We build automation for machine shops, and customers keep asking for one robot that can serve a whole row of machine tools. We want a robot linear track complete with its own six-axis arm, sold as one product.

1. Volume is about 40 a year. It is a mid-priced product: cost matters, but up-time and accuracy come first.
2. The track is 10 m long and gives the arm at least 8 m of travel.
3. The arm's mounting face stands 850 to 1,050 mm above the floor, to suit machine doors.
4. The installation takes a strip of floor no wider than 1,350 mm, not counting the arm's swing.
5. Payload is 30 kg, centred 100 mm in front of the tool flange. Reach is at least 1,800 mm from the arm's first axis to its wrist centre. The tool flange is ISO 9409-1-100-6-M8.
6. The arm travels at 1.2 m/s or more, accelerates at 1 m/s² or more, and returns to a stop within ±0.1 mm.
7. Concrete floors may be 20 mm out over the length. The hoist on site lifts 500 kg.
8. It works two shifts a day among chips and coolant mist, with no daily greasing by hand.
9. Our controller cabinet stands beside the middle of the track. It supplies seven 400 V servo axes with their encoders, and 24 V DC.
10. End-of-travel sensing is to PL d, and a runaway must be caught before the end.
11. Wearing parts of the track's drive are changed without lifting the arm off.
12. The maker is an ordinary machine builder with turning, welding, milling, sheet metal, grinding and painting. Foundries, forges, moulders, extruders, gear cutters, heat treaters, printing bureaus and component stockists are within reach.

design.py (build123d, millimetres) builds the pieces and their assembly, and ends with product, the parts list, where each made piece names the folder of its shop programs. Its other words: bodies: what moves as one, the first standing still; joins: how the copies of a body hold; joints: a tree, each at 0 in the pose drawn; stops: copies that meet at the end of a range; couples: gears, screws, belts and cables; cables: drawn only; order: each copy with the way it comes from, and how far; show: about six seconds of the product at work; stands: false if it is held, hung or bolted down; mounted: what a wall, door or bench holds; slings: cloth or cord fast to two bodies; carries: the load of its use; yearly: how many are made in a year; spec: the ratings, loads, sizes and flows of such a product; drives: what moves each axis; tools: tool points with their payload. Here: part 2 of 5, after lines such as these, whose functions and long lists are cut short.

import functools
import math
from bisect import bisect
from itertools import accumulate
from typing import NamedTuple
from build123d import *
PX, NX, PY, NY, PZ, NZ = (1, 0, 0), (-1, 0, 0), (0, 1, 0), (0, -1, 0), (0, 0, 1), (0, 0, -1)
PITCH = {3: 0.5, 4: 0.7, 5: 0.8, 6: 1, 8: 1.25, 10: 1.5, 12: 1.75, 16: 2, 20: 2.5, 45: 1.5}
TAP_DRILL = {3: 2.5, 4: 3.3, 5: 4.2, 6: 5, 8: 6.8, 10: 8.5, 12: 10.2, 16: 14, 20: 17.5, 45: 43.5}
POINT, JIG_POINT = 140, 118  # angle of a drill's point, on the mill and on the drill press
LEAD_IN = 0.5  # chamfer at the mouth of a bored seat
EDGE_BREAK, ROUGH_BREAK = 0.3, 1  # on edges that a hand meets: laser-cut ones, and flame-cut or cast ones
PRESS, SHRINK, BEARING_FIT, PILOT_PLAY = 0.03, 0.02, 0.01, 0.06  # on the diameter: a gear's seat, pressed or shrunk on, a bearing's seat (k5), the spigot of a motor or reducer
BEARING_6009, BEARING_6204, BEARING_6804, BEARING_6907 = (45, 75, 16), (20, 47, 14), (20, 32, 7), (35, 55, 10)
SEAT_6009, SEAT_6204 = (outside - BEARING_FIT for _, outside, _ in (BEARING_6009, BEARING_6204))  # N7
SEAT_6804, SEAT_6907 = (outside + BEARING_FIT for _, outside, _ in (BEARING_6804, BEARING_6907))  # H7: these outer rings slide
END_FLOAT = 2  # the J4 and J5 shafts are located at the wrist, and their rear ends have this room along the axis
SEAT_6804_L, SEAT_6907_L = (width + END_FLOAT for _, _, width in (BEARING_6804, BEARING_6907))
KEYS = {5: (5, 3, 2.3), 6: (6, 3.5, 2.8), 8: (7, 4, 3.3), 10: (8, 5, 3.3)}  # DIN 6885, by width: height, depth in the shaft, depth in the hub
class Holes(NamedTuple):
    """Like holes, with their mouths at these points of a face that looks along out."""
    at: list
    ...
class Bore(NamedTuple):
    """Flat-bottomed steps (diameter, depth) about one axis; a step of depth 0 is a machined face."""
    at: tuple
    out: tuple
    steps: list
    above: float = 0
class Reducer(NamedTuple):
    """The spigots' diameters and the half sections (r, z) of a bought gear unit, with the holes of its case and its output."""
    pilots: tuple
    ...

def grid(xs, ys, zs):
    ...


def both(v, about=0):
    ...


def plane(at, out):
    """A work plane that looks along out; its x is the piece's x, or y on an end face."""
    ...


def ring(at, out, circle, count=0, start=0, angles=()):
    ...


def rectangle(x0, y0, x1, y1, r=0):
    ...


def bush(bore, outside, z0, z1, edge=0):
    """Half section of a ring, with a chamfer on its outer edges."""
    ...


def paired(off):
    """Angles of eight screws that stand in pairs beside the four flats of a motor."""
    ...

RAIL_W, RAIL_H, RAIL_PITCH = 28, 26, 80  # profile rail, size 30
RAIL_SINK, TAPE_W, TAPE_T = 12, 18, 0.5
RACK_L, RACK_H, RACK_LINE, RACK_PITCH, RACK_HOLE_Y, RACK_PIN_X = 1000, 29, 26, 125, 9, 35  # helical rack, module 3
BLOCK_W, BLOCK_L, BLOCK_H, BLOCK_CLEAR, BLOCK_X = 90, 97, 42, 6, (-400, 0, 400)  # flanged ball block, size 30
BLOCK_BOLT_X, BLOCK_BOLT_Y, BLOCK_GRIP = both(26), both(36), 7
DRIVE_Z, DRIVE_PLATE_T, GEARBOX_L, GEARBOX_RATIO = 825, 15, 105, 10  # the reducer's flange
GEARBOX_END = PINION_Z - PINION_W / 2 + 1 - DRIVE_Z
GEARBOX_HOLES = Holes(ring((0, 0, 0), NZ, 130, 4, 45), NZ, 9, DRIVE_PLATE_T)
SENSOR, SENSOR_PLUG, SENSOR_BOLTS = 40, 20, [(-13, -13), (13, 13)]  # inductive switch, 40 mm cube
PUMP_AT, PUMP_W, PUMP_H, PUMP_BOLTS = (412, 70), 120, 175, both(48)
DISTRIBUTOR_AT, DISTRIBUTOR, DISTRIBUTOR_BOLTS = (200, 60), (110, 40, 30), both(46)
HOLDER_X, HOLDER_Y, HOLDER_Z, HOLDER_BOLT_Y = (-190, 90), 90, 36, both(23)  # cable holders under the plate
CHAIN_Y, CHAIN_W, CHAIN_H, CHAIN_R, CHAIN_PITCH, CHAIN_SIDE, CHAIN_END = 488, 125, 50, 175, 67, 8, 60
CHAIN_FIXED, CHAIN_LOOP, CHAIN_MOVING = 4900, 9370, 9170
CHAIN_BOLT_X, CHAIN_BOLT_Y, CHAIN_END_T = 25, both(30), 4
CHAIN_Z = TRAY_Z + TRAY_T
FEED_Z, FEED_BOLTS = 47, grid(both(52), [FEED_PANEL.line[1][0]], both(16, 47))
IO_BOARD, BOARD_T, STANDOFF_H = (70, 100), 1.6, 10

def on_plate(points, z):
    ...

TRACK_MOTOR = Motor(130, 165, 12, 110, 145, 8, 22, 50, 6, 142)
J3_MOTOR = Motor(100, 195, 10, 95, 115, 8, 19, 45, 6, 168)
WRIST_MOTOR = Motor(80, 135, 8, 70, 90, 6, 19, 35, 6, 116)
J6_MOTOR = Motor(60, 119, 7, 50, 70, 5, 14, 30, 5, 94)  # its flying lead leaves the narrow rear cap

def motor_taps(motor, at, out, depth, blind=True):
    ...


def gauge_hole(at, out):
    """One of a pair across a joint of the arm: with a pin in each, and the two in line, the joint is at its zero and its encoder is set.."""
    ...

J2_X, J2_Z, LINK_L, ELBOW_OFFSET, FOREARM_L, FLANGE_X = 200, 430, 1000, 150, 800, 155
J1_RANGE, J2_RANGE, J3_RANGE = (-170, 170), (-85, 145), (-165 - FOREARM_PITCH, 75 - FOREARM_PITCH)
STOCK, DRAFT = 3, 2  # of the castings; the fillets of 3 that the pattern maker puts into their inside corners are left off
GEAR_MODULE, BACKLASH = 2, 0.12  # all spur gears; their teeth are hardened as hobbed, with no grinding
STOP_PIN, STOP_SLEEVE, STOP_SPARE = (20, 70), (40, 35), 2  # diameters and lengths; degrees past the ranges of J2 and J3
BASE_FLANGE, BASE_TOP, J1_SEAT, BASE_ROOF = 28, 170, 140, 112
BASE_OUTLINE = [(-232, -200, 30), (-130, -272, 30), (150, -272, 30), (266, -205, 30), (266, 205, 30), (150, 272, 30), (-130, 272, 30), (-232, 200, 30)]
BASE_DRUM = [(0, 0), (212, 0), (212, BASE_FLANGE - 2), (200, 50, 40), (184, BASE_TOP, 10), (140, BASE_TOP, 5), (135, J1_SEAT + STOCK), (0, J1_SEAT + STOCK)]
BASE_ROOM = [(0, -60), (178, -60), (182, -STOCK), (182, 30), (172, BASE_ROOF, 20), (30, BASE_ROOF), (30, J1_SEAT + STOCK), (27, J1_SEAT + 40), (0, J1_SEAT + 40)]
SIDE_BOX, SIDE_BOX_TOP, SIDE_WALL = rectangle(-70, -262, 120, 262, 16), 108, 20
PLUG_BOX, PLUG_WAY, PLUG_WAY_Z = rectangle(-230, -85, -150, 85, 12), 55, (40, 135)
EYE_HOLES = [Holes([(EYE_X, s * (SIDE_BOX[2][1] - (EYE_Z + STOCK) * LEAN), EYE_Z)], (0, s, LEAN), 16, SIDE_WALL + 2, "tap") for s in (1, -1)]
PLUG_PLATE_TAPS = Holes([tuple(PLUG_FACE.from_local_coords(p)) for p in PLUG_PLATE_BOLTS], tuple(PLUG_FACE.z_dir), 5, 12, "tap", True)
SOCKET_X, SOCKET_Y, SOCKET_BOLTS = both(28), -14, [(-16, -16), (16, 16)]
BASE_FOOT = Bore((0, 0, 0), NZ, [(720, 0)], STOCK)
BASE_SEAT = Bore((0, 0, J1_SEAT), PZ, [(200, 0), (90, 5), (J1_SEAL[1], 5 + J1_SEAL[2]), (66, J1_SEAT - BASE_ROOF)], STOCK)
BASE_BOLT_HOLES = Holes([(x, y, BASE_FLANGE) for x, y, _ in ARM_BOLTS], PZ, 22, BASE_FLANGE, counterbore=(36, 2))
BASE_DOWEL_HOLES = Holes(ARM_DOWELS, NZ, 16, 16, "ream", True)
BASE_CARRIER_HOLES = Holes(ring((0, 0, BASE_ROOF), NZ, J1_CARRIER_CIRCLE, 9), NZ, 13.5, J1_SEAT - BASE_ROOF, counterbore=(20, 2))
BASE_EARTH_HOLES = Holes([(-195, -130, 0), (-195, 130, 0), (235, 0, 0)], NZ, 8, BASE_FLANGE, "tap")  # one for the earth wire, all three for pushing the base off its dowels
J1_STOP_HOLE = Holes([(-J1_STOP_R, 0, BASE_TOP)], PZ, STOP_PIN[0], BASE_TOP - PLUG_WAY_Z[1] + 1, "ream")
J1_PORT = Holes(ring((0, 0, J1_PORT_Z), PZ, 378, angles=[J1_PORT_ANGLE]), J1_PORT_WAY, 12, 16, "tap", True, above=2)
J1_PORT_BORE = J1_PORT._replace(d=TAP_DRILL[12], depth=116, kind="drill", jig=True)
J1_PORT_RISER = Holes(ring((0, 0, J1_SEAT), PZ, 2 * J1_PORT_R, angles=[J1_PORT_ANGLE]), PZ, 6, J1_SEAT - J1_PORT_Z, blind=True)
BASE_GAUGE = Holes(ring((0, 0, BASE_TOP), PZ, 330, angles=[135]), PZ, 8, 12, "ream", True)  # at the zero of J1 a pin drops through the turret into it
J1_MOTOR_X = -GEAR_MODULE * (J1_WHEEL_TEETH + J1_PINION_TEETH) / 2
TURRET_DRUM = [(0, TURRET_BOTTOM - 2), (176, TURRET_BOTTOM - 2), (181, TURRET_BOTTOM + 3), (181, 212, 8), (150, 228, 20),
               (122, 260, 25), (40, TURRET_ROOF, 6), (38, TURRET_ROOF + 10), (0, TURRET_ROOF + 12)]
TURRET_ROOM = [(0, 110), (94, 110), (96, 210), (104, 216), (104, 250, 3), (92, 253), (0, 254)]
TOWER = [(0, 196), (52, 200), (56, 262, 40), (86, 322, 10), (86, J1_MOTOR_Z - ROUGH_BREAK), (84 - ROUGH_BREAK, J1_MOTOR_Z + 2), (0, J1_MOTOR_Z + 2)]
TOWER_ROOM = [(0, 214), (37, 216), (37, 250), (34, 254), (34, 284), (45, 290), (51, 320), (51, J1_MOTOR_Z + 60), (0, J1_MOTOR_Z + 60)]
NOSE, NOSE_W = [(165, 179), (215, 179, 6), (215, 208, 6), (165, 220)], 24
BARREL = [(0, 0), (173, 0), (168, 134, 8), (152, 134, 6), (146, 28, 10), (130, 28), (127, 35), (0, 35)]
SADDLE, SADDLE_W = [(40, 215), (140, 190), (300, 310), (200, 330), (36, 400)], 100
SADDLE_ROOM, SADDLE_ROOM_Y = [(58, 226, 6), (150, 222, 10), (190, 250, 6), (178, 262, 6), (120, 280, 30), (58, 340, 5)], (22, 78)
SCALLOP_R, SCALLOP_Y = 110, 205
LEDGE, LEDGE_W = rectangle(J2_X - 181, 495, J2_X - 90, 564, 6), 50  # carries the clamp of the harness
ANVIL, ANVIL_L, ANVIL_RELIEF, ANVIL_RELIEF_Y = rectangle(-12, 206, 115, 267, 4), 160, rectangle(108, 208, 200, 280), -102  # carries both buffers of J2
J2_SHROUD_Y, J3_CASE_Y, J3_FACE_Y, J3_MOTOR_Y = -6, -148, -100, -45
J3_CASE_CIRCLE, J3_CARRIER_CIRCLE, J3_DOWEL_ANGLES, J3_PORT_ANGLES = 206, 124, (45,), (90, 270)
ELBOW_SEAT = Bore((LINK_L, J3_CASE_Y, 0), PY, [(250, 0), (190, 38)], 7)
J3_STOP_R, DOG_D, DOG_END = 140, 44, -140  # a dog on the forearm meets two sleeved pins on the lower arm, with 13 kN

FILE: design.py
J3_PIN_ANGLE = (J3_RANGE[1] - J3_RANGE[0]) / 2 + STOP_SPARE + 2 * math.degrees(math.asin((DOG_D + STOP_SLEEVE[0]) / (4 * J3_STOP_R)))
J3_PIN_HOLES = Holes(ring(ELBOW_SEAT.at, PY, 2 * J3_STOP_R, angles=both(J3_PIN_ANGLE)), PY, STOP_PIN[0], STOP_PIN[1] - STOP_SLEEVE[1] + 1, "ream", True, jig=True)
J3_PIN_SEATS = [Bore(p, PY, [(STOP_SLEEVE[0] + 6, 0)], 6) for p in J3_PIN_HOLES.at]
J3_PIN_RIB, J3_PIN_RIB_L = rectangle(867, -200, 921, J3_CASE_Y + 5, 5), 226
J3_UNIT = Reducer(  # cycloidal unit, size 80E, along y
    (190, 95),
    [(78, -184), (94, -184), (95, -183), (95, J3_CASE_Y), (111, J3_CASE_Y), (111, -105), (110, -104), (74.5, -104), (74.5, -114.9), (82.05, -114.9), (82.05, -176.1), (78, -176.1)],
    [(0, -184), (77.5, -184), (77.5, -176), (82, -176), (82, -115), (74, -115), (74, J3_FACE_Y), (47.5, J3_FACE_Y), (47.5, J3_FACE_Y + 4),
     (46.5, J3_FACE_Y + 5), (18.05, J3_FACE_Y + 5), (18.05, -139.9), (22, -139.9), (22, -150.1), (0, -150.1)],
    [(0, -150), (21.5, -150), (21.5, -140), (18, -140), (18, J3_MOTOR_Y - 6), (10, J3_MOTOR_Y - 6), (9.5, J3_MOTOR_Y - 7), (9.5, J3_MOTOR_Y - 47), (0, J3_MOTOR_Y - 47)],
    [Holes(ring((0, 0, -104), PZ, J3_CASE_CIRCLE, 12, 15), PZ, 9, 44, counterbore=(14, 19))],
    [Holes(ring((0, 0, J3_FACE_Y), PZ, J3_CARRIER_CIRCLE, angles=paired(14)), PZ, 10, 22, "tap", True),
     Holes(ring((0, 0, J3_FACE_Y), PZ, J3_CARRIER_CIRCLE, angles=J3_DOWEL_ANGLES), PZ, 10, 16, "ream", True),
     Holes(ring((0, 0, J3_FACE_Y), PZ, J3_CARRIER_CIRCLE, angles=J3_PORT_ANGLES), PZ, 6, 45, blind=True)], (J3_MOTOR, J3_MOTOR_Y - 47, J3_MOTOR_Y))
J3_RATIO = 121

# Forearm: x along the J4 axis from above the elbow axis; rows are x, -top, -bottom, y0, y1, fullness
FOREARM_WALL, REAR_X, COVER_T, NOSE_END, J4_CASE_X, J4_OUTPUT_X = 8, -20, 12, 618, 590, 634
FOREARM_ROWS = [(REAR_X - STOCK, -68, 62, -97, 97, 4.5), (60, -69, 66, -97, 97, 4.2), (150, -69, 72, -96, 96, 3.6),
                (200, -77, 75, -95, 95, 3.2), (310, -77, 80, -93, 93, 2.7), (360, -84, 82, -91, 91, 2.4),
                (480, -84, 84, -87, 87, 2.1), (570, -83, 83, -84, 84, 2), (NOSE_END + STOCK, -81, 81, -81, 81, 2)]
FOREARM_ROOM_X = (56, 556)
FOREARM_PLANE = Plane((0, 0, 0), PX, PY)
GEAR_ROOM, GEAR_ROOM_END = rectangle(-86, -41, 86, 41, 30), 28
FOREARM_WAYS = [[(0, 0), (22, 0), (22, 80), (0, 80)], [(0, 530), (46, 530), (46, J4_CASE_X + STOCK), (68, J4_CASE_X + 5), (68, NOSE_END + 60), (0, NOSE_END + 60)]]
ELBOW_BARREL = [(0, J3_FACE_Y - STOCK), (83, J3_FACE_Y - STOCK), (87, 0), (86, 22, 4), (0, 22)]
MOTOR_RECESS = [(0, J3_FACE_Y - 40), (42, J3_FACE_Y - 40), (44, J3_FACE_Y - STOCK), (44, J3_MOTOR_Y + STOCK), (73, J3_MOTOR_Y + STOCK), (75, 22), (73, 70), (0, 70)]
ELBOW_WEB, ELBOW_WEB_Y = [(-14, -40), (-14, -80), (76, -125), (150, -72), (150, -40)], (-72, 20)
REAR_BEARING_X = 30
FOREARM_REAR = Bore((REAR_BEARING_X, 0, 0), NX, [(64, 0), (SEAT_6907, SEAT_6907_L), (50, 28)], STOCK)
FOREARM_NOSE = Bore((NOSE_END, 0, 0), PX, [(170, 0), (143, NOSE_END - J4_CASE_X), (100, 46)], STOCK)
FOREARM_HUB = Bore((0, J3_FACE_Y, -ELBOW_OFFSET), NY, [(176, 0), (J3_MOTOR.pilot, J3_MOTOR_Y - J3_FACE_Y + STOCK)], STOCK)
J3_MOTOR_SEAT = Bore((0, J3_MOTOR_Y, -ELBOW_OFFSET), PY, [(145, 0)], STOCK)
J3_MOTOR_TAPS = motor_taps(J3_MOTOR, J3_MOTOR_SEAT.at, PY, 17)
J3_CARRIER_HOLES = Holes(ring(J3_MOTOR_SEAT.at, PY, J3_CARRIER_CIRCLE, angles=paired(14)), PY, 11, J3_MOTOR_Y - J3_FACE_Y)
J3_DOWEL_HOLES = Holes(ring(FOREARM_HUB.at, PY, J3_CARRIER_CIRCLE, angles=J3_DOWEL_ANGLES), NY, 10, 16, "ream", True)
J3_DOWEL, J3_DOWEL_SUNK = (10, 30), 15  # the spigot centres the forearm, one diamond pin clocks it, and the eight screws carry the torque by friction
J3_PORTS = Holes(ring(J3_MOTOR_SEAT.at, PY, J3_CARRIER_CIRCLE, angles=J3_PORT_ANGLES), PY, 8, 12, "tap", True)  # grease in below and out above
J3_PORT_BORES = Holes(ring(FOREARM_HUB.at, PY, J3_CARRIER_CIRCLE, angles=J3_PORT_ANGLES), NY, TAP_DRILL[8], 42, blind=True)
FOREARM_GAUGES = [gauge_hole((-83, -85, -ELBOW_OFFSET), NX), gauge_hole((605, 0, 81), PZ)]  # the first lines up with the forearm square to the lower arm
J4_CASE_CIRCLE, WRIST_CIRCLE, WRIST_SCREW_ANGLES, WRIST_PIN_ANGLES = 131, 84, (60, 120, 180, 240, 300), (0, 150, 210)
FOREARM_NOSE_TAPS = Holes(ring((J4_CASE_X, 0, 0), PX, J4_CASE_CIRCLE, 12, 15), PX, 5, 12, "tap", True)
FOREARM_CLAMP_HOLES = Holes(ring((GEAR_ROOM_END, 0, 0), NX, 78, 4, 45), NX, 8, FOREARM_ROOM_X[0] - GEAR_ROOM_END, "tap")  # hold the casting on the mill, and are then plugged
COVER_BOLTS = [(y, z) for y in (-72, 0, 72) for z in both(50)]
FOREARM_REAR_TAPS = Holes([(REAR_X, y, z) for y, z in COVER_BOLTS], NX, 6, 15, "tap", True)
COVER_PINS = [(-25, 50), (25, -50)]
FOREARM_REAR_PINS = Holes([(REAR_X, y, z) for y, z in COVER_PINS], NX, 6, 10, "ream", True)
COVER_DOWEL, COVER_DOWEL_SUNK = (6, 20), 9  # a round dowel and a diamond pin
SPLITTER_AT, SPLITTER, SPLITTER_BOLTS = (205, -20, -104), (90, 40, 34), both(36)  # the harness divides under the forearm
SPLITTER_FIN = rectangle(100, -128, 256, -66, 8)
FOREARM_EARTH_HOLE = Holes([(140, SPLITTER_AT[1], -112)], NY, 8, -SPLITTER_AT[1], "tap")
SPLITTER_TAPS = Holes(grid([SPLITTER_AT[0] + x for x in SPLITTER_BOLTS], [SPLITTER_AT[1]], [SPLITTER_AT[2]]), NY, 5, -SPLITTER_AT[1], "tap")

# Wrist drive behind the elbow: z of these round pieces lies along the forearm
WHEEL_TEETH, SPUR_TEETH, WHEEL_W, SPUR_W, SPUR_L, SPUR_HUB = 28, 26, 12, 14, 53, 11
WRIST_MOTOR_Y = GEAR_MODULE * (WHEEL_TEETH + SPUR_TEETH) / 2
WHEEL_R, SPUR_R = (GEAR_MODULE * (teeth / 2 + 1) for teeth in (WHEEL_TEETH, SPUR_TEETH))
SPUR_X, J5_WHEEL_X, J4_WHEEL_X = -28, -16, 1
J4_TUBE, J5_TUBE, CROSS_BAR, J4_HUB_BORE, HUB_BORE = (26, 36), (14, 24), 26, 34, 19
COVER_OUTLINE = rectangle(-95, -58, 95, 58, 24)
COVER_BORES = [Bore((y, 0, COVER_T), PZ, [(WRIST_MOTOR.pilot, COVER_T)]) for y in both(WRIST_MOTOR_Y)]
COVER_HOLES = [Holes(on_plate(COVER_BOLTS, COVER_T), PZ, 6.6, COVER_T), Holes(on_plate([(-y, z) for y, z in COVER_PINS], COVER_T), PZ, 6, COVER_T, "ream"),
               Holes([(0, 0, COVER_T)], PZ, 12.1, COVER_T, "ream"),
               Holes([p for b in COVER_BORES for p in motor_taps(WRIST_MOTOR, b.at, PZ, 0).at], PZ, 6, COVER_T, "tap")]
COVER_FILLER = Holes(grid([0], both(28), [COVER_T]), PZ, 8, COVER_T, "tap")  # grease in and out
SPUR = [(10, 0), (16.5, 0), (17, 0.5), (17, SPUR_HUB), (SPUR_R - 0.5, SPUR_HUB), (SPUR_R, SPUR_HUB + 0.5), (SPUR_R, SPUR_HUB + SPUR_W - 0.5),
        (SPUR_R - 0.5, SPUR_HUB + SPUR_W),
        (17, SPUR_HUB + SPUR_W), (17, SPUR_L - 0.5), (16.5, SPUR_L), (10, SPUR_L), (9.5, SPUR_L - 0.5), (9.5, 0.5)]
SPUR_SCREW = Holes([(-17, 0, 5.5), (-17, 0, SPUR_L - 12)], NX, 5, 9, "tap")
WHEEL_RIM = [(WHEEL_R - 0.5, 0), (WHEEL_R, 0.5), (WHEEL_R, WHEEL_W - 0.5), (WHEEL_R - 0.5, WHEEL_W)]
J4_WHEEL = [(16.3, 0), *WHEEL_RIM, (24, WHEEL_W), (24, 26), (20.5, 27), (20.5, 29),
            (J4_HUB_BORE / 2 + 0.5, 29), (J4_HUB_BORE / 2, 28.5), (J4_HUB_BORE / 2, SEAT_6804_L), (SEAT_6804 / 2, SEAT_6804_L), (SEAT_6804 / 2, 0.3)]
J5_WHEEL = [(HUB_BORE / 2 + 0.5, 0), *WHEEL_RIM, (15, WHEEL_W), (15, 15),
            (12, 16), (12, 17), (HUB_BORE / 2 + 0.5, 17), (HUB_BORE / 2, 16.5), (HUB_BORE / 2, 0.5)]
J5_PULLER_HOLES = Holes(ring((0, 0, 0), NZ, 40, 2), NZ, 5, WHEEL_W, "tap")  # the wheel slides on at 150 C, with no load on a bearing, and is drawn off by these


def stepped_shaft(bore, start, *steps):
    """Half section of a shaft from its steps (diameter, where it ends), with a lead-in at both ends."""
    starts = [start, *(end for _, end in steps)]
    (first, _), *middle, (last, end) = [p for (d, z1), z0 in zip(steps, starts) for p in ((d / 2, z0), (d / 2, z1))]
    return [(bore / 2, start), (first - 0.5, start), (first, start + 1), *middle, (last, end - 1), (last - 0.5, end), (bore / 2, end)]


J4_UNIT = Reducer(  # hollow strain wave unit, size 32
    (100, 70),
    [(22.55, 574), (49, 574), (50, 575), (50, J4_CASE_X), (71, J4_CASE_X), (71, 610), (56.5, 610), (56.5, 607.1),
     (58.05, 607.1), (58.05, 594.9), (30, 594.9), (30, 589.9), (22.55, 589.9)],
    [(30, 595), (58, 595), (58, 607), (56, 607), (56, J4_OUTPUT_X - 1), (55, J4_OUTPUT_X), (35, J4_OUTPUT_X),
     (35, J4_OUTPUT_X + 2.5), (34.5, J4_OUTPUT_X + 3), (20, J4_OUTPUT_X + 3), (20, 630.1), (30, 630.1)],
    [(18, 560), (22.5, 560), (22.5, 590), (29.5, 590), (29.5, 630), (13, 630), (13, 585), (17.5, 585), (17.5, 560.5)],
    [Holes(ring((0, 0, 610), PZ, J4_CASE_CIRCLE, 12, 15), PZ, 5.5, 20)],
    [Holes(ring((0, 0, J4_OUTPUT_X), PZ, WRIST_CIRCLE, angles=WRIST_SCREW_ANGLES), PZ, 6, 13, "tap", True),
     Holes(ring((0, 0, J4_OUTPUT_X), PZ, WRIST_CIRCLE, angles=WRIST_PIN_ANGLES), PZ, 6, 10, "ream", True)])
WRIST_RATIO, J6_RATIO = 80, 50
J4_SHAFT = stepped_shaft(J4_TUBE[0], J4_WHEEL_X + SEAT_6804_L, (J4_HUB_BORE + PRESS, REAR_BEARING_X),
                         (BEARING_6907[0] + BEARING_FIT, REAR_BEARING_X + BEARING_6907[2]), (J4_TUBE[1], 560), (35 + PRESS, 584))

# Wrist: x from the wrist centre
NECK_X, CROSS_X, MITRE_BACK, MITRE_TEETH = J4_OUTPUT_X - FOREARM_L, -117.25, 31.5, 20
MITRE_R = GEAR_MODULE * MITRE_TEETH / 2
LOBE_Y, J5_CASE_Y, J5_OUTPUT_Y, BELT_Y, BELT_W, PULLEY_TEETH, BELT_PITCH = (58, 88), 76, 44, 94, 10, 32, 5
PULLEY_R = PULLEY_TEETH * BELT_PITCH / (2 * math.pi)
BELT_INSIDE, BELT_BACK, BELT_SLOPE = PULLEY_R - 0.55, PULLEY_R + 0.9, math.radians(5.3)  # the roller bends the lower run by this angle
ROLLER_D, ROLLER_HUB, ROLLER_THROW, ROLLER_H = 26, 19, 4, 18
ROLLER_AT = (CROSS_X / 2, (BELT_BACK + ROLLER_D / 2) / math.cos(BELT_SLOPE) + CROSS_X / 2 * math.tan(BELT_SLOPE))
ROLLER_HOLE = Holes([(ROLLER_THROW, 0, ROLLER_H)], PZ, 5.3, ROLLER_H)
ROLLER_TAP = Holes([(ROLLER_AT[0] + ROLLER_THROW, LOBE_Y[1], -ROLLER_AT[1])], PY, 5, 15, "tap", True)
J5_INPUT_D = 38
CROSS_PULLEY_SCREW, J5_PULLEY_SCREW = (Holes([(-d / 2 - length, 0, BELT_W / 2)], NX, 4, length + 0.5, "tap", above=7) for d, length in ((HUB_BORE, 10), (J5_INPUT_D, 4)))
CROSS_KEY, CROSS_KEY_L, CROSS_KEY_Y = 6, 14, 97
MITRE_SCREW = Holes([(HUB_BORE / 2 + 5, 0, MITRE_BACK - 4)], PX, 4, 5.5, "tap")
GUIDE_BUSH = [(6.05, -10), (7, -10), (7, 0), (9.5, 0), (9.5, 1), (6.05, 1)]
J5_SHAFT = stepped_shaft(J5_TUBE[0], REAR_X + END_FLOAT + GUIDE_BUSH[-1][1], (HUB_BORE + SHRINK, J4_WHEEL_X),
                         (BEARING_6804[0] + BEARING_FIT, J4_WHEEL_X + BEARING_6804[2]), (22, J4_WHEEL_X + 10), (J5_TUBE[1], J4_OUTPUT_X + 3),
                         (BEARING_6204[0] + BEARING_FIT, FOREARM_L + CROSS_X - MITRE_BACK), (HUB_BORE + PRESS, FOREARM_L + CROSS_X - 16))
GUIDE_TUBE = bush(10, 12, REAR_X - COVER_T, FOREARM_L + CROSS_X - 13)
CROSS_BEARING_Y = (MITRE_BACK, LOBE_Y[1] - 14)
CROSS_SHAFT = stepped_shaft(0, 16, (HUB_BORE + PRESS, MITRE_BACK), (BEARING_6204[0] + BEARING_FIT, MITRE_BACK + BEARING_6204[2]), (CROSS_BAR, CROSS_BEARING_Y[1]),
                            (BEARING_6204[0] + BEARING_FIT, LOBE_Y[1]), (HUB_BORE - 0.02, 107))
NECK = [(0, NECK_X - STOCK), (52, NECK_X - STOCK), (52, -135, 6), (42, -126, 10), (35, -110, 30), (30, -98, 20), (21, -88, 10), (19.5, -80, 8), (8, -71, 4), (0, -70)]
BRIDGE_ROWS = [(-156, 20, 74, -26, 26, 2.6), (-135, 5, 76, -37, 37, 3), (-115, 0, 76, -36, 36, 3), (-98, 0, 76, -28, 28, 3), (-84, 0, 76, -18, 18, 3), (-70, 4, 74, -10, 10, 2.5)]
LOBE_R, LOBE_TAIL_R = 74, 42
NECK_ROOM, CROSS_ROOM = [(0, NECK_X - 50), (18, NECK_X - 50), (18, -106, 8), (0, -102)], bush(0, 36, 0, 135)
NECK_SEAT = Bore((NECK_X, 0, 0), NX, [(110, 0), (70, 3), (SEAT_6204, 17), (43.5, 69), (20, 86)], 6)
CROSS_SEAT = Bore((CROSS_X, LOBE_Y[1], 0), PY, [(SEAT_6204, LOBE_Y[1] - MITRE_BACK), (43.5, LOBE_Y[1])])
J5_SEAT = Bore((0, LOBE_Y[0], 0), NY, [(112, J5_CASE_Y - LOBE_Y[0]), (80, LOBE_Y[1] - LOBE_Y[0])], 6)
CABLE_WAY_X = -84
WRIST_CABLE_HOLE = Holes([(CABLE_WAY_X, LOBE_Y[1], 0)], PY, 14, LOBE_Y[1], blind=True)
WRIST_SCREW_HOLES = Holes(ring((NECK_X + 14, 0, 0), PX, WRIST_CIRCLE, angles=WRIST_SCREW_ANGLES), PX, 6.6, 14, counterbore=(11, 0), above=80)
WRIST_PIN_HOLES = Holes(ring((NECK_X, 0, 0), NX, WRIST_CIRCLE, angles=WRIST_PIN_ANGLES), NX, 6, 10, "ream", True)
WRIST_DOWEL, WRIST_DOWEL_SUNK = (6, 18), 9  # diamond pins: they share the torque, and leave the centring to the spigot
WRIST_PORTS = [Holes([(CROSS_X, 0, s * 36)], (0, 0, s), 8, 15, "tap", above=5) for s in (1, -1)]  # grease of the mitre gears, in and out
WRIST_GAUGES = [gauge_hole((NECK_X + 10, 0, 52), PZ), gauge_hole((0, 68, LOBE_R), PZ)]
SHELF_Y, SHELF_T, SHELF_R, SHELF_POST = 108, 2, 52, rectangle(-71, -14, -57, 14, 6)  # keeps the J6 lead off belt and pulleys
SHELF_SLEEVE = [(10.5, 48, 1), (13, 48), (13, SHELF_Y + SHELF_T), (10.5, SHELF_Y + SHELF_T, 2)]  # stands still inside the fast shaft of J5
SHELF_HOLES = Holes(grid([-64], both(7), [SHELF_Y + SHELF_T]), PZ, 4.5, SHELF_Y + SHELF_T - LOBE_Y[1], counterbore=(8, 12))
SHELF_TAPS = Holes([(x, LOBE_Y[1], y) for x, y, _ in SHELF_HOLES.at], PY, 4, 12, "tap", True)
WRIST_SOCKET_IN, WRIST_SOCKET_UP, WRIST_SOCKET_OUT = 12, 31, 30
J5_CASE_CIRCLE, HAND_CIRCLE = 101, 64
J5_CASE_TAPS = Holes(ring((0, J5_CASE_Y, 0), NY, J5_CASE_CIRCLE, 12, 15), NY, 4, LOBE_Y[1] - J5_CASE_Y, "tap")
LOBE_BOLTS = [(65, 0), (10, 64), (10, -64), (-80, 41), (-80, -41), (-151, 0)]
LOBE_TAPS = Holes([(x, LOBE_Y[1], z) for x, z in LOBE_BOLTS], PY, 4, 10, "tap", True)
RETAINER_T, RETAINER_CIRCLE, RETAINER_OUTLINE = 2, 58, rectangle(-25, -35, 25, 35, 20)
RETAINER_TAPS = Holes(ring(CROSS_SEAT.at, PY, RETAINER_CIRCLE, 2, 90), PY, 3, 8, "tap", True)
RETAINER_HOLES = [Holes(ring((0, 0, RETAINER_T), PZ, RETAINER_CIRCLE, 2, 90), PZ, 3.4, RETAINER_T), Holes([(0, 0, RETAINER_T)], PZ, 42, RETAINER_T)]
J5_UNIT = Reducer(  # hollow strain wave unit, size 25, along y; both ends of its input shaft lie open
    (80, 40),
    [(43.5, 62), (55, 62), (55, J5_CASE_Y), (40, J5_CASE_Y), (40, 87), (39, 88), (19.05, 88), (19.05, 78.1), (24, 78.1), (24, 73.1), (45.05, 73.1), (45.05, 64.9), (43.5, 64.9)],
    [(18, J5_OUTPUT_Y - 3), (19.5, J5_OUTPUT_Y - 3), (20, J5_OUTPUT_Y - 2.5), (20, J5_OUTPUT_Y),
     (43, J5_OUTPUT_Y), (43, 65), (45, 65), (45, 73), (24, 73), (24, 49.9), (18, 49.9)],
    [(14.5, 50), (23.5, 50), (23.5, 78), (19, 78), (19, 106.5), (18.5, 107), (14.5, 107)],
    [Holes(ring((0, 0, 62), NZ, J5_CASE_CIRCLE, 12, 15), NZ, 4.5, 14)], [Holes(ring((0, 0, J5_OUTPUT_Y), NZ, HAND_CIRCLE, 8, 22.5), NZ, 5, 11, "tap", True)])
COVER_WALL, COVER_BOSS_R = 3, 5.5
BELT_COVER_ROWS = [(0, 73, CROSS_X, 41), (20, 70, CROSS_X, 38), (34, 60, -100, 31), (44, 44, -72, 21), (49, 26, -52, 12)]  # height, round of J5, place and round of the tail
BELT_COVER_HOLES = Holes(on_plate(LOBE_BOLTS, 8), PZ, 4.5, 8, counterbore=(8, 0), above=40)

# Hand
HAND_FRONT, HAND_SIDE, HAND_R, ADAPTER_T, J6_OUTPUT_X = 84, -55, 57, 10, 139
HAND_BARREL = [(0, HAND_SIDE - STOCK), (HAND_R - 3, HAND_SIDE - STOCK), (HAND_R, -35, 20), (HAND_R, 30, 20), (HAND_R - 8, J5_OUTPUT_Y + 5), (0, J5_OUTPUT_Y + 5)]
HAND_SNOUT = [(0, 0), (48, 0), (48, 52, 10), (51, 64, 15), (51, HAND_FRONT + STOCK), (0, HAND_FRONT + STOCK)]
HAND_ROOM = [(0, HAND_SIDE - 50), (38, HAND_SIDE - 50), (38, HAND_SIDE + 12), (49, HAND_SIDE + 20, 4), (49, 22, 4), (41, 33), (0, 33)]
HAND_WAY = rectangle(-34, -34, 34, 34, 12)  # cored 3 and more clear of the J6 motor
HAND_GAUGES = [gauge_hole((0, 36, 52), PZ)._replace(counterbore=(9, 0), above=5), gauge_hole((72, 0, 51), PZ)]  # the first has a spot face on the barrel's slope
HAND_FACE = Bore((HAND_FRONT, 0, 0), PX, [(106, 0), (80, 3)], 6)
HAND_SEAT = Bore((0, J5_OUTPUT_Y, 0), PY, [(108, 0), (40, J5_OUTPUT_Y - 32)], 6)
HAND_MOUTH = Bore((0, HAND_SIDE, 0), NY, [(114, 0)], 6)
HAND_SCREW_HOLES = Holes(ring((0, 36, 0), NY, HAND_CIRCLE, 8, 22.5), NY, 5.5, 8, counterbore=(10, 0), above=6)
J6_CASE_CIRCLE, J6_OUTPUT_CIRCLE, HAND_CAP_CIRCLE = 88, 44, 92
HAND_TAPS = Holes(ring(HAND_FACE.at, PX, J6_CASE_CIRCLE, angles=paired(12)), PX, 4, 12, "tap", True)
HAND_CAP_TAPS = Holes(ring(HAND_MOUTH.at, NY, HAND_CAP_CIRCLE, 4, 45), NY, 4, 8, "tap", True)
HAND_CAP = [(0, 22), (22, 21, 40), (44, 13, 12), (53, 3), (53, 0), (37, 0), (37, 11), (21, 18), (0, 19)]
HAND_CAP_HOLES = Holes(ring((0, 0, 4), PZ, HAND_CAP_CIRCLE, 4, 45), PZ, 4.5, 4, counterbore=(8, 0), above=14)
ADAPTER = [(25, -2), (39.5, -2), (39.98, -1.5), (39.98, 0), (49.5, 0), (50, 0.5), (50, ADAPTER_T - 0.5), (49.5, ADAPTER_T), (25, ADAPTER_T)]
ADAPTER_HOLES = [Holes(ring((0, 0, ADAPTER_T), PZ, J6_CASE_CIRCLE, angles=paired(12)), PZ, 4.5, ADAPTER_T), motor_taps(J6_MOTOR, (0, 0, ADAPTER_T), PZ, ADAPTER_T + 2, False)]
J6_MOTOR_X = HAND_FRONT + ADAPTER[0][1]
J6_CASE_X = HAND_FRONT + ADAPTER_T
J6_UNIT = Reducer(  # strain wave unit, size 20
    (50,),
    [(14, J6_CASE_X - 3), (24.5, J6_CASE_X - 3), (25, J6_CASE_X - 2.5), (25, J6_CASE_X), (49, J6_CASE_X), (49, 112), (36.5, 112),
     (36.5, 135), (29.5, 135), (29.5, 131.1), (32.05, 131.1), (32.05, 118.9), (22, 118.9), (22, 99.9), (14, 99.9)],
    [(0, 119), (32, 119), (32, 131), (29, 131), (29, J6_OUTPUT_X), (0, J6_OUTPUT_X)],
    [(7.5, 88), (13.95, 88), (13.95, 100), (21.5, 100), (21.5, 118.9), (0, 118.9), (0, J6_MOTOR_X + 32), (7, J6_MOTOR_X + 32), (7, 88.5)],
    [Holes(ring((0, 0, 112), PZ, J6_CASE_CIRCLE, angles=paired(12)), PZ, 4.5, 18)],
    [Holes(ring((0, 0, J6_OUTPUT_X), PZ, J6_OUTPUT_CIRCLE, 6, 30), PZ, 6, 13, "tap", True), Holes([(J6_OUTPUT_CIRCLE / 2, 0, J6_OUTPUT_X)], PZ, 6, 9, "ream", True)],
    (J6_MOTOR, 88, J6_MOTOR_X + 32))
TOOL_PILOT, TOOL_PILOT_L, TOOL_RECESS, TOOL_FLOOR = 124.97, 7, 63, FLANGE_X - 6  # ISO 9409-1-100-6-M8: pilot 125 h8, recess 63 H7
TOOL_FLANGE = [(15, J6_OUTPUT_X), (29.02, J6_OUTPUT_X), (29.02, 136), (40, 136), (40, 132), (68, 132), (68, 116), (74, 116), (75, 117),
               (75, FLANGE_X - TOOL_PILOT_L - 2), (73, FLANGE_X - TOOL_PILOT_L), (TOOL_PILOT / 2, FLANGE_X - TOOL_PILOT_L),
               (TOOL_PILOT / 2, FLANGE_X - LEAD_IN), (TOOL_PILOT / 2 - LEAD_IN, FLANGE_X),
               (TOOL_RECESS / 2 + LEAD_IN, FLANGE_X), (TOOL_RECESS / 2, FLANGE_X - LEAD_IN), (TOOL_RECESS / 2, TOOL_FLOOR), (15, TOOL_FLOOR)]
TOOL_HOLES = [Holes(ring((0, 0, FLANGE_X), PZ, 100, 6, 30), PZ, 8, 23, "tap"), Holes([(50, 0, FLANGE_X)], PZ, 8, 10, "ream", True),
              Holes([(x, y, TOOL_FLOOR) for x, y, _ in J6_UNIT.output_holes[0].at], PZ, 6.6, TOOL_FLOOR - J6_OUTPUT_X, counterbore=(11, 6.2)),  # the heads lie under the recess's floor
              Holes([(J6_OUTPUT_CIRCLE / 2, 0, TOOL_FLOOR)], PZ, 6, TOOL_FLOOR - J6_OUTPUT_X, "ream")]
FLANGE_DOWEL, FLANGE_DOWEL_SUNK = (6, 16), 8  # a diamond pin, pressed into the flange at the bench
TOOL_GAUGE = gauge_hole((0, 75, 140), PY)

# ---- Holes and seats of bought parts ----
BLOCK_TAPS = Holes(grid(BLOCK_BOLT_X, BLOCK_BOLT_Y, [BLOCK_H]), PZ, 10, 16, "tap")
GEARBOX_TAPS = [Holes(GEARBOX_HOLES.at, NZ, 8, 12, "tap"), motor_taps(TRACK_MOTOR, (0, 0, GEARBOX_L), PZ, 16)]
GEARBOX_SHAFT_TAP = Holes([(0, 0, GEARBOX_END)], NZ, 10, 24, "tap", True)
SENSOR_TAPS = Holes([(x, -z, 0) for x, z in SENSOR_BOLTS], PZ, 5, 15, "tap", True)
PUMP_HOLES = Holes(grid(PUMP_BOLTS, PUMP_BOLTS, [8]), PZ, 6.6, 8)
DISTRIBUTOR_HOLES = Holes(grid(DISTRIBUTOR_BOLTS, [0], [8]), PZ, 6.6, 8)
SPLITTER_HOLES = Holes(grid(SPLITTER_BOLTS, [0], [6]), PZ, 5.5, 6)
FEED_PLUG, FEED_PLUG_HOLES = (122, 44, 36), Holes([(x, z - FEED_Z, 5) for x, _, z in FEED_BOLTS], PZ, 4.5, 5)
SOCKET_OUT, SOCKET_UP, SOCKET_HOLES = 28, 36, Holes(on_plate(SOCKET_BOLTS, 4), PZ, 4.5, 4)
HOLDER_HOLES = Holes(grid([0], HOLDER_BOLT_Y, [5]), PZ, 6.6, 5)
LUG_T, LUG_L = 1.5, 22
CHAIN_HOLES = Holes([(x + CHAIN_BOLT_X, y, z + CHAIN_END_T) for x, z in ((CHAIN_FIXED, CHAIN_Z), (CHAIN_MOVING, CHAIN_Z + 2 * CHAIN_R)) for y in CHAIN_BOLT_Y],
                    PZ, 6.6, CHAIN_END_T)


def motor_holes(m):
    return Holes(ring((0, 0, m.flange), PZ, m.circle, 4, 45), PZ, round(1.1 * m.screw + 0.1, 1), m.flange)


def rail_holes(length):
    return Holes(grid(range(RAIL_PITCH // 2, length, RAIL_PITCH), [0], [RAIL_H]), PZ, 9, RAIL_H, counterbore=(14, RAIL_SINK))


def rack_holes(length):
    return [Holes(grid([RACK_PITCH * (k + 0.5) for k in range(length // RACK_PITCH)], [RACK_HOLE_Y], [RACK_H]), PZ, 10, RACK_H, counterbore=(15, 9)),
            Holes(grid([x for x in (RACK_PIN_X, RACK_L - RACK_PIN_X) if x < length], [RACK_HOLE_Y], [RACK_H]), PZ, 8, RACK_H, "ream")]


def board_holes(bolts):
    return Holes([(x, y, BOARD_T) for x, y, _ in bolts], PZ, 3.2, BOARD_T)


# ================= Features that the pieces share =================

def trace(points):
    """A closed outline of corners (u, v) or (u, v, radius), as steps (start, end, middle of the arc or None, signed radius)."""
    corners = []
    for a, b, c in zip([points[-1], *points], points, [*points[1:], points[0]]):
        here, r = Vector(b[:2]), b[2] if len(b) > 2 else 0
        back, on = (Vector(a[:2]) - here).normalized(), (Vector(c[:2]) - here).normalized()
        half = math.radians(back.get_angle(on)) / 2
        side = r / math.tan(half)
        middle = here + (back + on).normalized() * (r / math.sin(half) - r) if r else None
        corners.append((here + back * side, here + on * side, middle, math.copysign(r, on.cross(back).Z)))
    steps = []
    for (start, end, middle, r), following in zip(corners, [*corners[1:], corners[0]]):
        steps += [(start, end, middle, r)] * bool(r) + [(end, following[0], None, 0)] * ((following[0] - end).length > 1e-6)
    return steps


def outline(points, on=Plane.XY):
    """The sketch of an outline on a work plane."""
    edges = [Edge.make_three_point_arc(start, middle, end) if r else Edge.make_line(start, end) for start, end, middle, r in trace(points)]
    face = Face(Wire(edges))
    return on * (face if face.normal_at().Z > 0 else -face)


def spin(profile, about=Plane.XY, mode=Mode.ADD):
    """Revolves a half section (r, z) about a work plane's normal."""
    revolve(outline(profile, Plane(about.origin, about.x_dir, -about.y_dir)), Axis(about.origin, about.z_dir), mode=mode)


def drilled_depth(h):
    """How deep the drill's full diameter goes under a blind thread or reamed seat."""
    return h.depth + {"tap": 2 * PITCH.get(h.d, 0), "ream": 0 if h.jig else 1, "drill": 0}[h.kind]


def drill_size(h):
    return {"tap": TAP_DRILL.get(h.d), "ream": round(h.d - 0.2, 1), "drill": h.d}[h.kind]


def drill(*patterns):
    for h in patterns:
        r, core = h.d / 2, drill_size(h) / 2
        if h.counterbore:
            mouth = [(h.counterbore[0] / 2, h.above), (h.counterbore[0] / 2, -h.counterbore[1]), (r, -h.counterbore[1])]
        else:
            mouth = [(h.countersink / 2, 0), (r, r - h.countersink / 2)] if h.countersink else [(r, h.above)]
        floor = [(core, -depth) for depth in sorted({h.depth, drilled_depth(h)})] * (h.blind and h.kind != "drill")
        tip = drilled_depth(h) + core / math.tan(math.radians((JIG_POINT if h.jig else POINT) / 2)) if h.blind else h.depth
        tool = Solid.revolve(outline([(0, h.above), *mouth, (r, -h.depth), *floor, (0, -tip)], Plane.XZ), 360, Axis.Z)
        add([plane(p, h.out).location * tool for p in h.at], mode=Mode.SUBTRACT)


def lead_ins(b):
    """The steps of a bore that begin at a machined face: diameter, depth of that face, length."""
    tops = [0, *(depth for _, depth in b.steps)]
    return [(d, top, depth - top) for k, ((d, depth), top) in enumerate(zip(b.steps, tops)) if depth and (k or not b.above)]


def bore(*bores):
    for b in bores:
        tops, chamfered = [b.above, *(-depth for _, depth in b.steps)], [d for d, _, _ in lead_ins(b)]
        mouth = lambda d, top: [(d / 2 + LEAD_IN, top), (d / 2, top - LEAD_IN)] if d in chamfered else [(d / 2, top)]
        wall = [p for (d, depth), top in zip(b.steps, tops) for p in (*mouth(d, top), (d / 2, -depth))]
        spin([(0, b.above), *wall, (0, tops[-1])], plane(b.at, b.out), Mode.SUBTRACT)


def break_rim(b, d, start, end):
    """Chamfers the outer edge of a machined face between two angles."""
    centre, r = Vector(b.at), d / 2
    way = Vector(ring(b.at, b.out, 2, angles=[start])[0]) - centre
    wedge = [(r - 2 * ROUGH_BREAK, ROUGH_BREAK), (r + ROUGH_BREAK, -2 * ROUGH_BREAK), (r + ROUGH_BREAK, ROUGH_BREAK)]
    revolve(outline(wedge, Plane(centre, way, way.cross(Vector(b.out)))), Axis(b.at, b.out), end - start, mode=Mode.SUBTRACT)


def fold_section(fold):
    """The section of bent sheet: its two faces, with the inner and outer radius at each bend."""
    points = [Vector(p) for p in fold.line]
    ways = [(b - a).normalized() for a, b in zip(points, points[1:])]
    lefts = [Vector(-w.Y, w.X) * fold.t for w in ways]
    near, far = [fold.line[0]], [tuple(points[0] + lefts[0])[:2]]
    for p, a, b, u, v in zip(points[1:], ways, ways[1:], lefts, lefts[1:]):
        outer, corner = a.cross(b).Z > 0, p + (u + v) / (1 + a.dot(b))
        near.append((p.X, p.Y, fold.radius + fold.t * outer))
        far.append((corner.X, corner.Y, fold.radius + fold.t * (not outer)))
    return [*near, fold.line[-1], tuple(points[-1] + lefts[-1])[:2], *far[::-1]]


def bent_sheet(fold, *holes):
    with BuildPart() as sheet:
        extrude(outline(fold_section(fold), Plane.YZ), fold.width / 2, both=True)
        drill(*holes)
    return sheet.part


def deburred_sheet(fold, *holes):
    at_tip = lambda edge: any(math.dist(tuple(edge.center())[1:], fold.line[k]) < 1.5 * fold.t for k in (0, -1))
    with BuildPart() as sheet:
        add(bent_sheet(fold))
        left, along, right = sheet.edges().group_by(Axis.X)
        chamfer([*left, *right, *along.filter_by(at_tip)], EDGE_BREAK)
        drill(*holes)
    return sheet.part


def plate(points, t, *holes):
    with BuildPart() as flat:
        extrude(outline(points), t)
        drill(*holes)
    return flat.part


def deburred_plate(points, t, *holes):
    with BuildPart() as flat:
        extrude(outline(points), t)
        chamfer(flat.faces().filter_by(Axis.Z).edges(), EDGE_BREAK)
        drill(*holes)
    return flat.part

def block(size, *holes):
    with BuildPart() as piece:
        Box(*size, align=(Align.CENTER, Align.CENTER, Align.MIN))
        drill(*holes)
    return piece.part


def turned(profile, *holes):
    with BuildPart() as piece:
        spin(profile)
        drill(*holes)
    return piece.part


def tube(length, w, h, wall, r, holes=(), mitred=False):
    """Hollow section along x; a mitred one is longest on its -y side."""
    with BuildPart() as piece:
        with BuildSketch(Plane.YZ):
            RectangleRounded(w, h, r)
            RectangleRounded(w - 2 * wall, h - 2 * wall, r - wall, mode=Mode.SUBTRACT)
        extrude(amount=length / 2, both=True)
        for s in (1, -1) * mitred:
            split(bisect_by=Plane((s * length / 2, -w / 2, 0), z_dir=(s, 1, 0)), keep=Keep.BOTTOM)
        drill(*holes)
    return piece.part


def gear_face(teeth, pitch_r, module, backlash=BACKLASH, pressure=math.radians(20)):
    """Involute teeth, the first one centred on +x."""
    base, root, tip = pitch_r * math.cos(pressure), pitch_r - 1.25 * module, pitch_r + module
    involute = lambda r: (a := math.acos(min(1, base / r))) and math.tan(a) - a
    half = lambda r: math.pi / (2 * teeth) - backlash / (2 * pitch_r) + involute(pitch_r) - involute(r)
    at = lambda r, a: Vector(r * math.cos(a), r * math.sin(a))
    low = max(base, root)
    radii, edges = [low + (tip - low) * k / 4 for k in range(5)], []
    for k in range(teeth):
        a, gap = 2 * math.pi * k / teeth, math.pi / teeth
        rise, fall = [at(r, a - half(r)) for r in radii], [at(r, a + half(r)) for r in radii[::-1]]
        foot, next_foot = at(root, a + half(low)), at(root, a + 2 * gap - half(low))
        edges += [Edge.make_spline(rise), Edge.make_three_point_arc(rise[-1], at(tip, a), fall[0]),
                  Edge.make_spline(fall), Edge.make_three_point_arc(foot, at(root, a + gap), next_foot)]
        if low > root:
            edges += [Edge.make_line(fall[-1], foot), Edge.make_line(next_foot, at(low, a + 2 * gap - half(low)))]
    return Face(Wire(edges))


def cut_teeth(teeth, z0, z1):
    gaps = outline(rectangle(-200, -200, 200, 200)) - gear_face(teeth, GEAR_MODULE * teeth / 2, GEAR_MODULE)
    extrude(Pos(0, 0, z0) * gaps, z1 - z0, PZ, mode=Mode.SUBTRACT)


def keyway_depth(shaft, key):
    return shaft / 2 + KEYS[key][2]


def cut_keyway(shaft, key, z0, z1):
    """DIN 6885 keyway toward +x."""
    extrude(outline(rectangle(0, -key / 2, keyway_depth(shaft, key), key / 2), Plane.XY.offset(z0)), z1 - z0, mode=Mode.SUBTRACT)


def add_key(shaft, key, z0, length):
    height, sunk, _ = KEYS[key]
    extrude(outline(rectangle(shaft / 2 - sunk, -key / 2, shaft / 2 - sunk + height, key / 2), Plane.XY.offset(z0)), length)


def section(x, y0, y1, z0, z1, n, mid, slope, side):
    """The outline across X at x: y0 to y1 wide at height mid, z0 to z1 high. n: 2 an ellipse, 3 full, 6 nearly square; (above, below) if they differ. Both halves lean in from mid by slope, the draft."""
    y, half, edges = (y0 + y1) / 2, (y1 - y0) / 2, []
    for high, power in zip((z1 - mid, z0 - mid), n if isinstance(n, tuple) else (n, n)):
        if abs(high) < 1e-6:
            edges.append(Edge.make_line((x, y1, mid), (x, y0, mid)))
            continue
        lean = min(slope * abs(high), 0.6 * half)
        turns = [k * math.pi / 400 for k in range(401)]
        rise = [abs(math.sin(t)) ** (2 / power) if 0 < k < 400 else 0 for k, t in enumerate(turns)]
        fine = [Vector(x, y + (half - lean * r) * math.copysign(abs(math.cos(t)) ** (2 / power), math.cos(t)), mid + high * r) for t, r in zip(turns, rise)]
        run = [0, *accumulate((b - a).length for a, b in zip(fine, fine[1:]))]
        spots = [(bisect(run, s := run[-1] * k / 12) - 1, s) for k in range(1, 12)]
        points = [fine[0], *(fine[i] + (fine[i + 1] - fine[i]) * ((s - run[i]) / (run[i + 1] - run[i])) for i, s in spots), fine[-1]]
        ways = [Vector(0, -lean, way * high).normalized() * (run[-1] / 12) for way in (1, -1)]
        edges.append(Edge.make_spline(points, ways, parameters=list(range(13)), scale=False))
    return Wire([edges[side < 0], Edge.make_line((x, y0, mid), (x, y1, mid))] if side else edges)


def rounded(s, depth, how):
    """Rows that close the end s over depth: a "dome", a barrel about "y" or "z" (which narrows at its tip, for draft), or "flat" with an edge of that radius."""
    x, y0, y1, z0, z1, n, mid = s
    y, out = (y0 + y1) / 2, []
    for f in (0.12, 0.2, 0.3, 0.4, 0.5, 0.6, 0.7, 0.8, 0.87, 0.93, 0.97, 0.99, 1):
        fy, fz = {"dome": (f, f), "y": (1, f), "z": (f, 1 - (1 - f) ** 4 * 1.3), "flat": (1, 1)}[how]
        edge = abs(depth) * (1 - f) * (how == "flat")
        out.append((x + depth * (1 - math.sqrt(1 - f * f)), y + (y0 - y) * fy + edge, y + (y1 - y) * fy - edge, mid + (z0 - mid) * fz + edge, mid + (z1 - mid) * fz - edge, n, mid))
    return out


def even(rows):
    """Rows at even steps, on curves that pass through the given ones and never overshoot them: a loft through uneven sections bulges."""
    flat = [(*r[:5], *(r[5] if isinstance(r[5], tuple) else (r[5], r[5])), r[6]) for r in rows]
    steps = [math.hypot(b[0] - a[0], max(abs(v - u) for u, v in zip(a[1:5], b[1:5]))) for a, b in zip(flat, flat[1:])]
    rates = [[(v - u) / h for u, v in zip(a, b)] for a, b, h in zip(flat, flat[1:], steps)]
    slopes = [rates[0], *([2 * p * q / (p + q) if p * q > 0 else 0 for p, q in zip(a, b)] for a, b in zip(rates, rates[1:])), rates[-1]]
    out, count = [], min(max(round(sum(steps) / 15), 20), 40)
    for i in range(count):
        s, k = i * sum(steps) / (count - 1), 0
        while k < len(steps) - 1 and s > steps[k]:
            s, k = s - steps[k], k + 1
        t, h = s / steps[k], steps[k]
        r = [(1 + 2 * t) * (1 - t) ** 2 * a + t * (1 - t) ** 2 * h * p + t * t * (3 - 2 * t) * b + t * t * (t - 1) * h * q
             for a, b, p, q in zip(flat[k], flat[k + 1], slopes[k], slopes[k + 1])]
        out.append((*r[:5], (r[5], r[6]), r[7]))
    return out


def laid(rows, wall, start, end, past):
    rows = [(*r[:5], r[5] if len(r) > 5 else 2.5, r[6] if len(r) > 6 else (r[3] + r[4]) / 2) for r in rows]
    if wall:
        slope = lambda k, i: (rows[min(k + 1, len(rows) - 1)][i] - rows[max(k - 1, 0)][i]) / (rows[min(k + 1, len(rows) - 1)][0] - rows[max(k - 1, 0)][0])
        rows = [(r[0], *(r[i] + wall * math.hypot(1, slope(k, i)) * (1 if i % 2 else -1) for i in range(1, 5)), *r[5:]) for k, r in enumerate(rows)]
    for way, how in ((1, start), (-1, end)):
        first, rest = (rows[0], rows[1:]) if way > 0 else (rows[-1], rows[-2::-1])
        first = (first[0] + way * (wall if how else -past * bool(wall)), *first[1:])
        rows = ((rounded(first, way * max(how[0] - wall, 1), how[1]) if how else [first]) + rest)[::way]
    return even(rows)


def body(rows, wall=0.0, start=None, end=None, side=0, past=1.0, draft=1.5, at=Plane.XY):
    """A smooth solid along X through rows (x, y0, y1, z0, z1, n, mid); n and mid may be left off; mid = z0 (a flat bottom) is for solid bodies with square or dome ends only.
    start, end: (depth, "dome", "y", "z" or "flat") closes that end inside the first or last x, round or with an edge radius, and the next row lies further in than depth; None cuts it square and leaves it open.
    With wall: the room inside, which runs past an open end. side: 1 or -1 gives only what lies above or below mid; a room then reaches 1 past it, so that a half shell is the one less the other. at: where X, Y and Z lie."""
    rows = [(*r[:6], r[6] - side * bool(wall)) for r in laid(rows, wall, start, end, past)]
    near = [(rows[max(k - 1, 0)], rows[min(k + 1, len(rows) - 1)]) for k in range(len(rows))]
    steep = [min(math.hypot(1, max(abs(b[1] - a[1]), abs(b[2] - a[2])) / (b[0] - a[0])), 4) for a, b in near]
    return Solid.make_loft([at * section(*r, math.tan(math.radians(draft)) * s, side) for r, s in zip(rows, steep)])


# ================= Castings of the arm: each has its outside and its core =================

def about_y(x=0, z=0):
    return plane((x, 0, z), PY)


ABOUT_X = plane((0, 0, 0), PX)


def side_view(points, y=0):
    """The sketch of an outline given in (x, z)."""
    return outline([(x, -z, *r) for x, z, *r in points], about_y().offset(y))


@functools.cache
def base_outside():
    with BuildPart() as skin:
        foot = Plane.XY.offset(-STOCK)
        extrude(outline(BASE_OUTLINE, foot), BASE_FLANGE + STOCK, taper=DRAFT)
        spin(BASE_DRUM)
        extrude(outline(SIDE_BOX, foot), SIDE_BOX_TOP + STOCK, taper=DRAFT)
        extrude(outline(PLUG_BOX, foot), BASE_TOP + STOCK, taper=DRAFT)
    return skin.part


@functools.cache
def base_core():
    (x0, y0, r), _, (x1, y1, _), _ = SIDE_BOX
    with BuildPart() as core:
        spin(BASE_ROOM)
        extrude(outline(rectangle(x0 + SIDE_WALL, y0 + SIDE_WALL, x1 - SIDE_WALL, y1 - SIDE_WALL, r), Plane.XY.offset(-STOCK)), SIDE_BOX_TOP - 12, taper=DRAFT)
        extrude(outline(rectangle(-PLUG_WAY, PLUG_WAY_Z[0], PLUG_WAY, PLUG_WAY_Z[1], 10), Plane.YZ.offset(-160)), -120)
    return core.part


def make_arm_base():
    with BuildPart() as base:
        add(base_outside())
        add(base_core(), mode=Mode.SUBTRACT)
        bore(BASE_FOOT, BASE_SEAT)
        drill(BASE_BOLT_HOLES, BASE_DOWEL_HOLES, BASE_EARTH_HOLES, BASE_CARRIER_HOLES, J1_STOP_HOLE, PLUG_PLATE_TAPS, *EYE_HOLES)
        drill(J1_PORT_BORE, J1_PORT, J1_PORT_RISER, BASE_GAUGE)
    return base.part


@functools.cache
def turret_outside():
    with BuildPart() as barrel:
        spin(BARREL, about_y(J2_X, J2_Z))
        spin(bush(0, 2 * SCALLOP_R, J2_X + 60, J2_X + 200), plane((0, SCALLOP_Y, J2_Z), PX), Mode.SUBTRACT)
    with BuildPart() as skin:
        extrude(side_view(SADDLE), SADDLE_W, taper=DRAFT)
        extrude(side_view(LEDGE), LEDGE_W, taper=DRAFT)
        spin([(0, 20), (156, 20), (156, 140), (0, 140)], about_y(J2_X, J2_Z), Mode.SUBTRACT)
        add(barrel.part)
        spin(TURRET_DRUM)
        spin(TOWER, Plane((J1_MOTOR_X, 0, 0)))
        for reach in both(NOSE_W / 2):
            extrude(side_view(NOSE), reach, taper=DRAFT)
        extrude(side_view(ANVIL_RELIEF, ANVIL_RELIEF_Y), -80, taper=-DRAFT, mode=Mode.SUBTRACT)
        extrude(side_view(ANVIL), -ANVIL_L, taper=DRAFT)
    return skin.part


@functools.cache
def turret_core():
    with BuildPart() as core:
        spin(TURRET_ROOM)
        spin(TOWER_ROOM, Plane((J1_MOTOR_X, 0, 0)))
        extrude(side_view(SADDLE_ROOM, SADDLE_ROOM_Y[0]), SADDLE_ROOM_Y[1] - SADDLE_ROOM_Y[0])
    return core.part
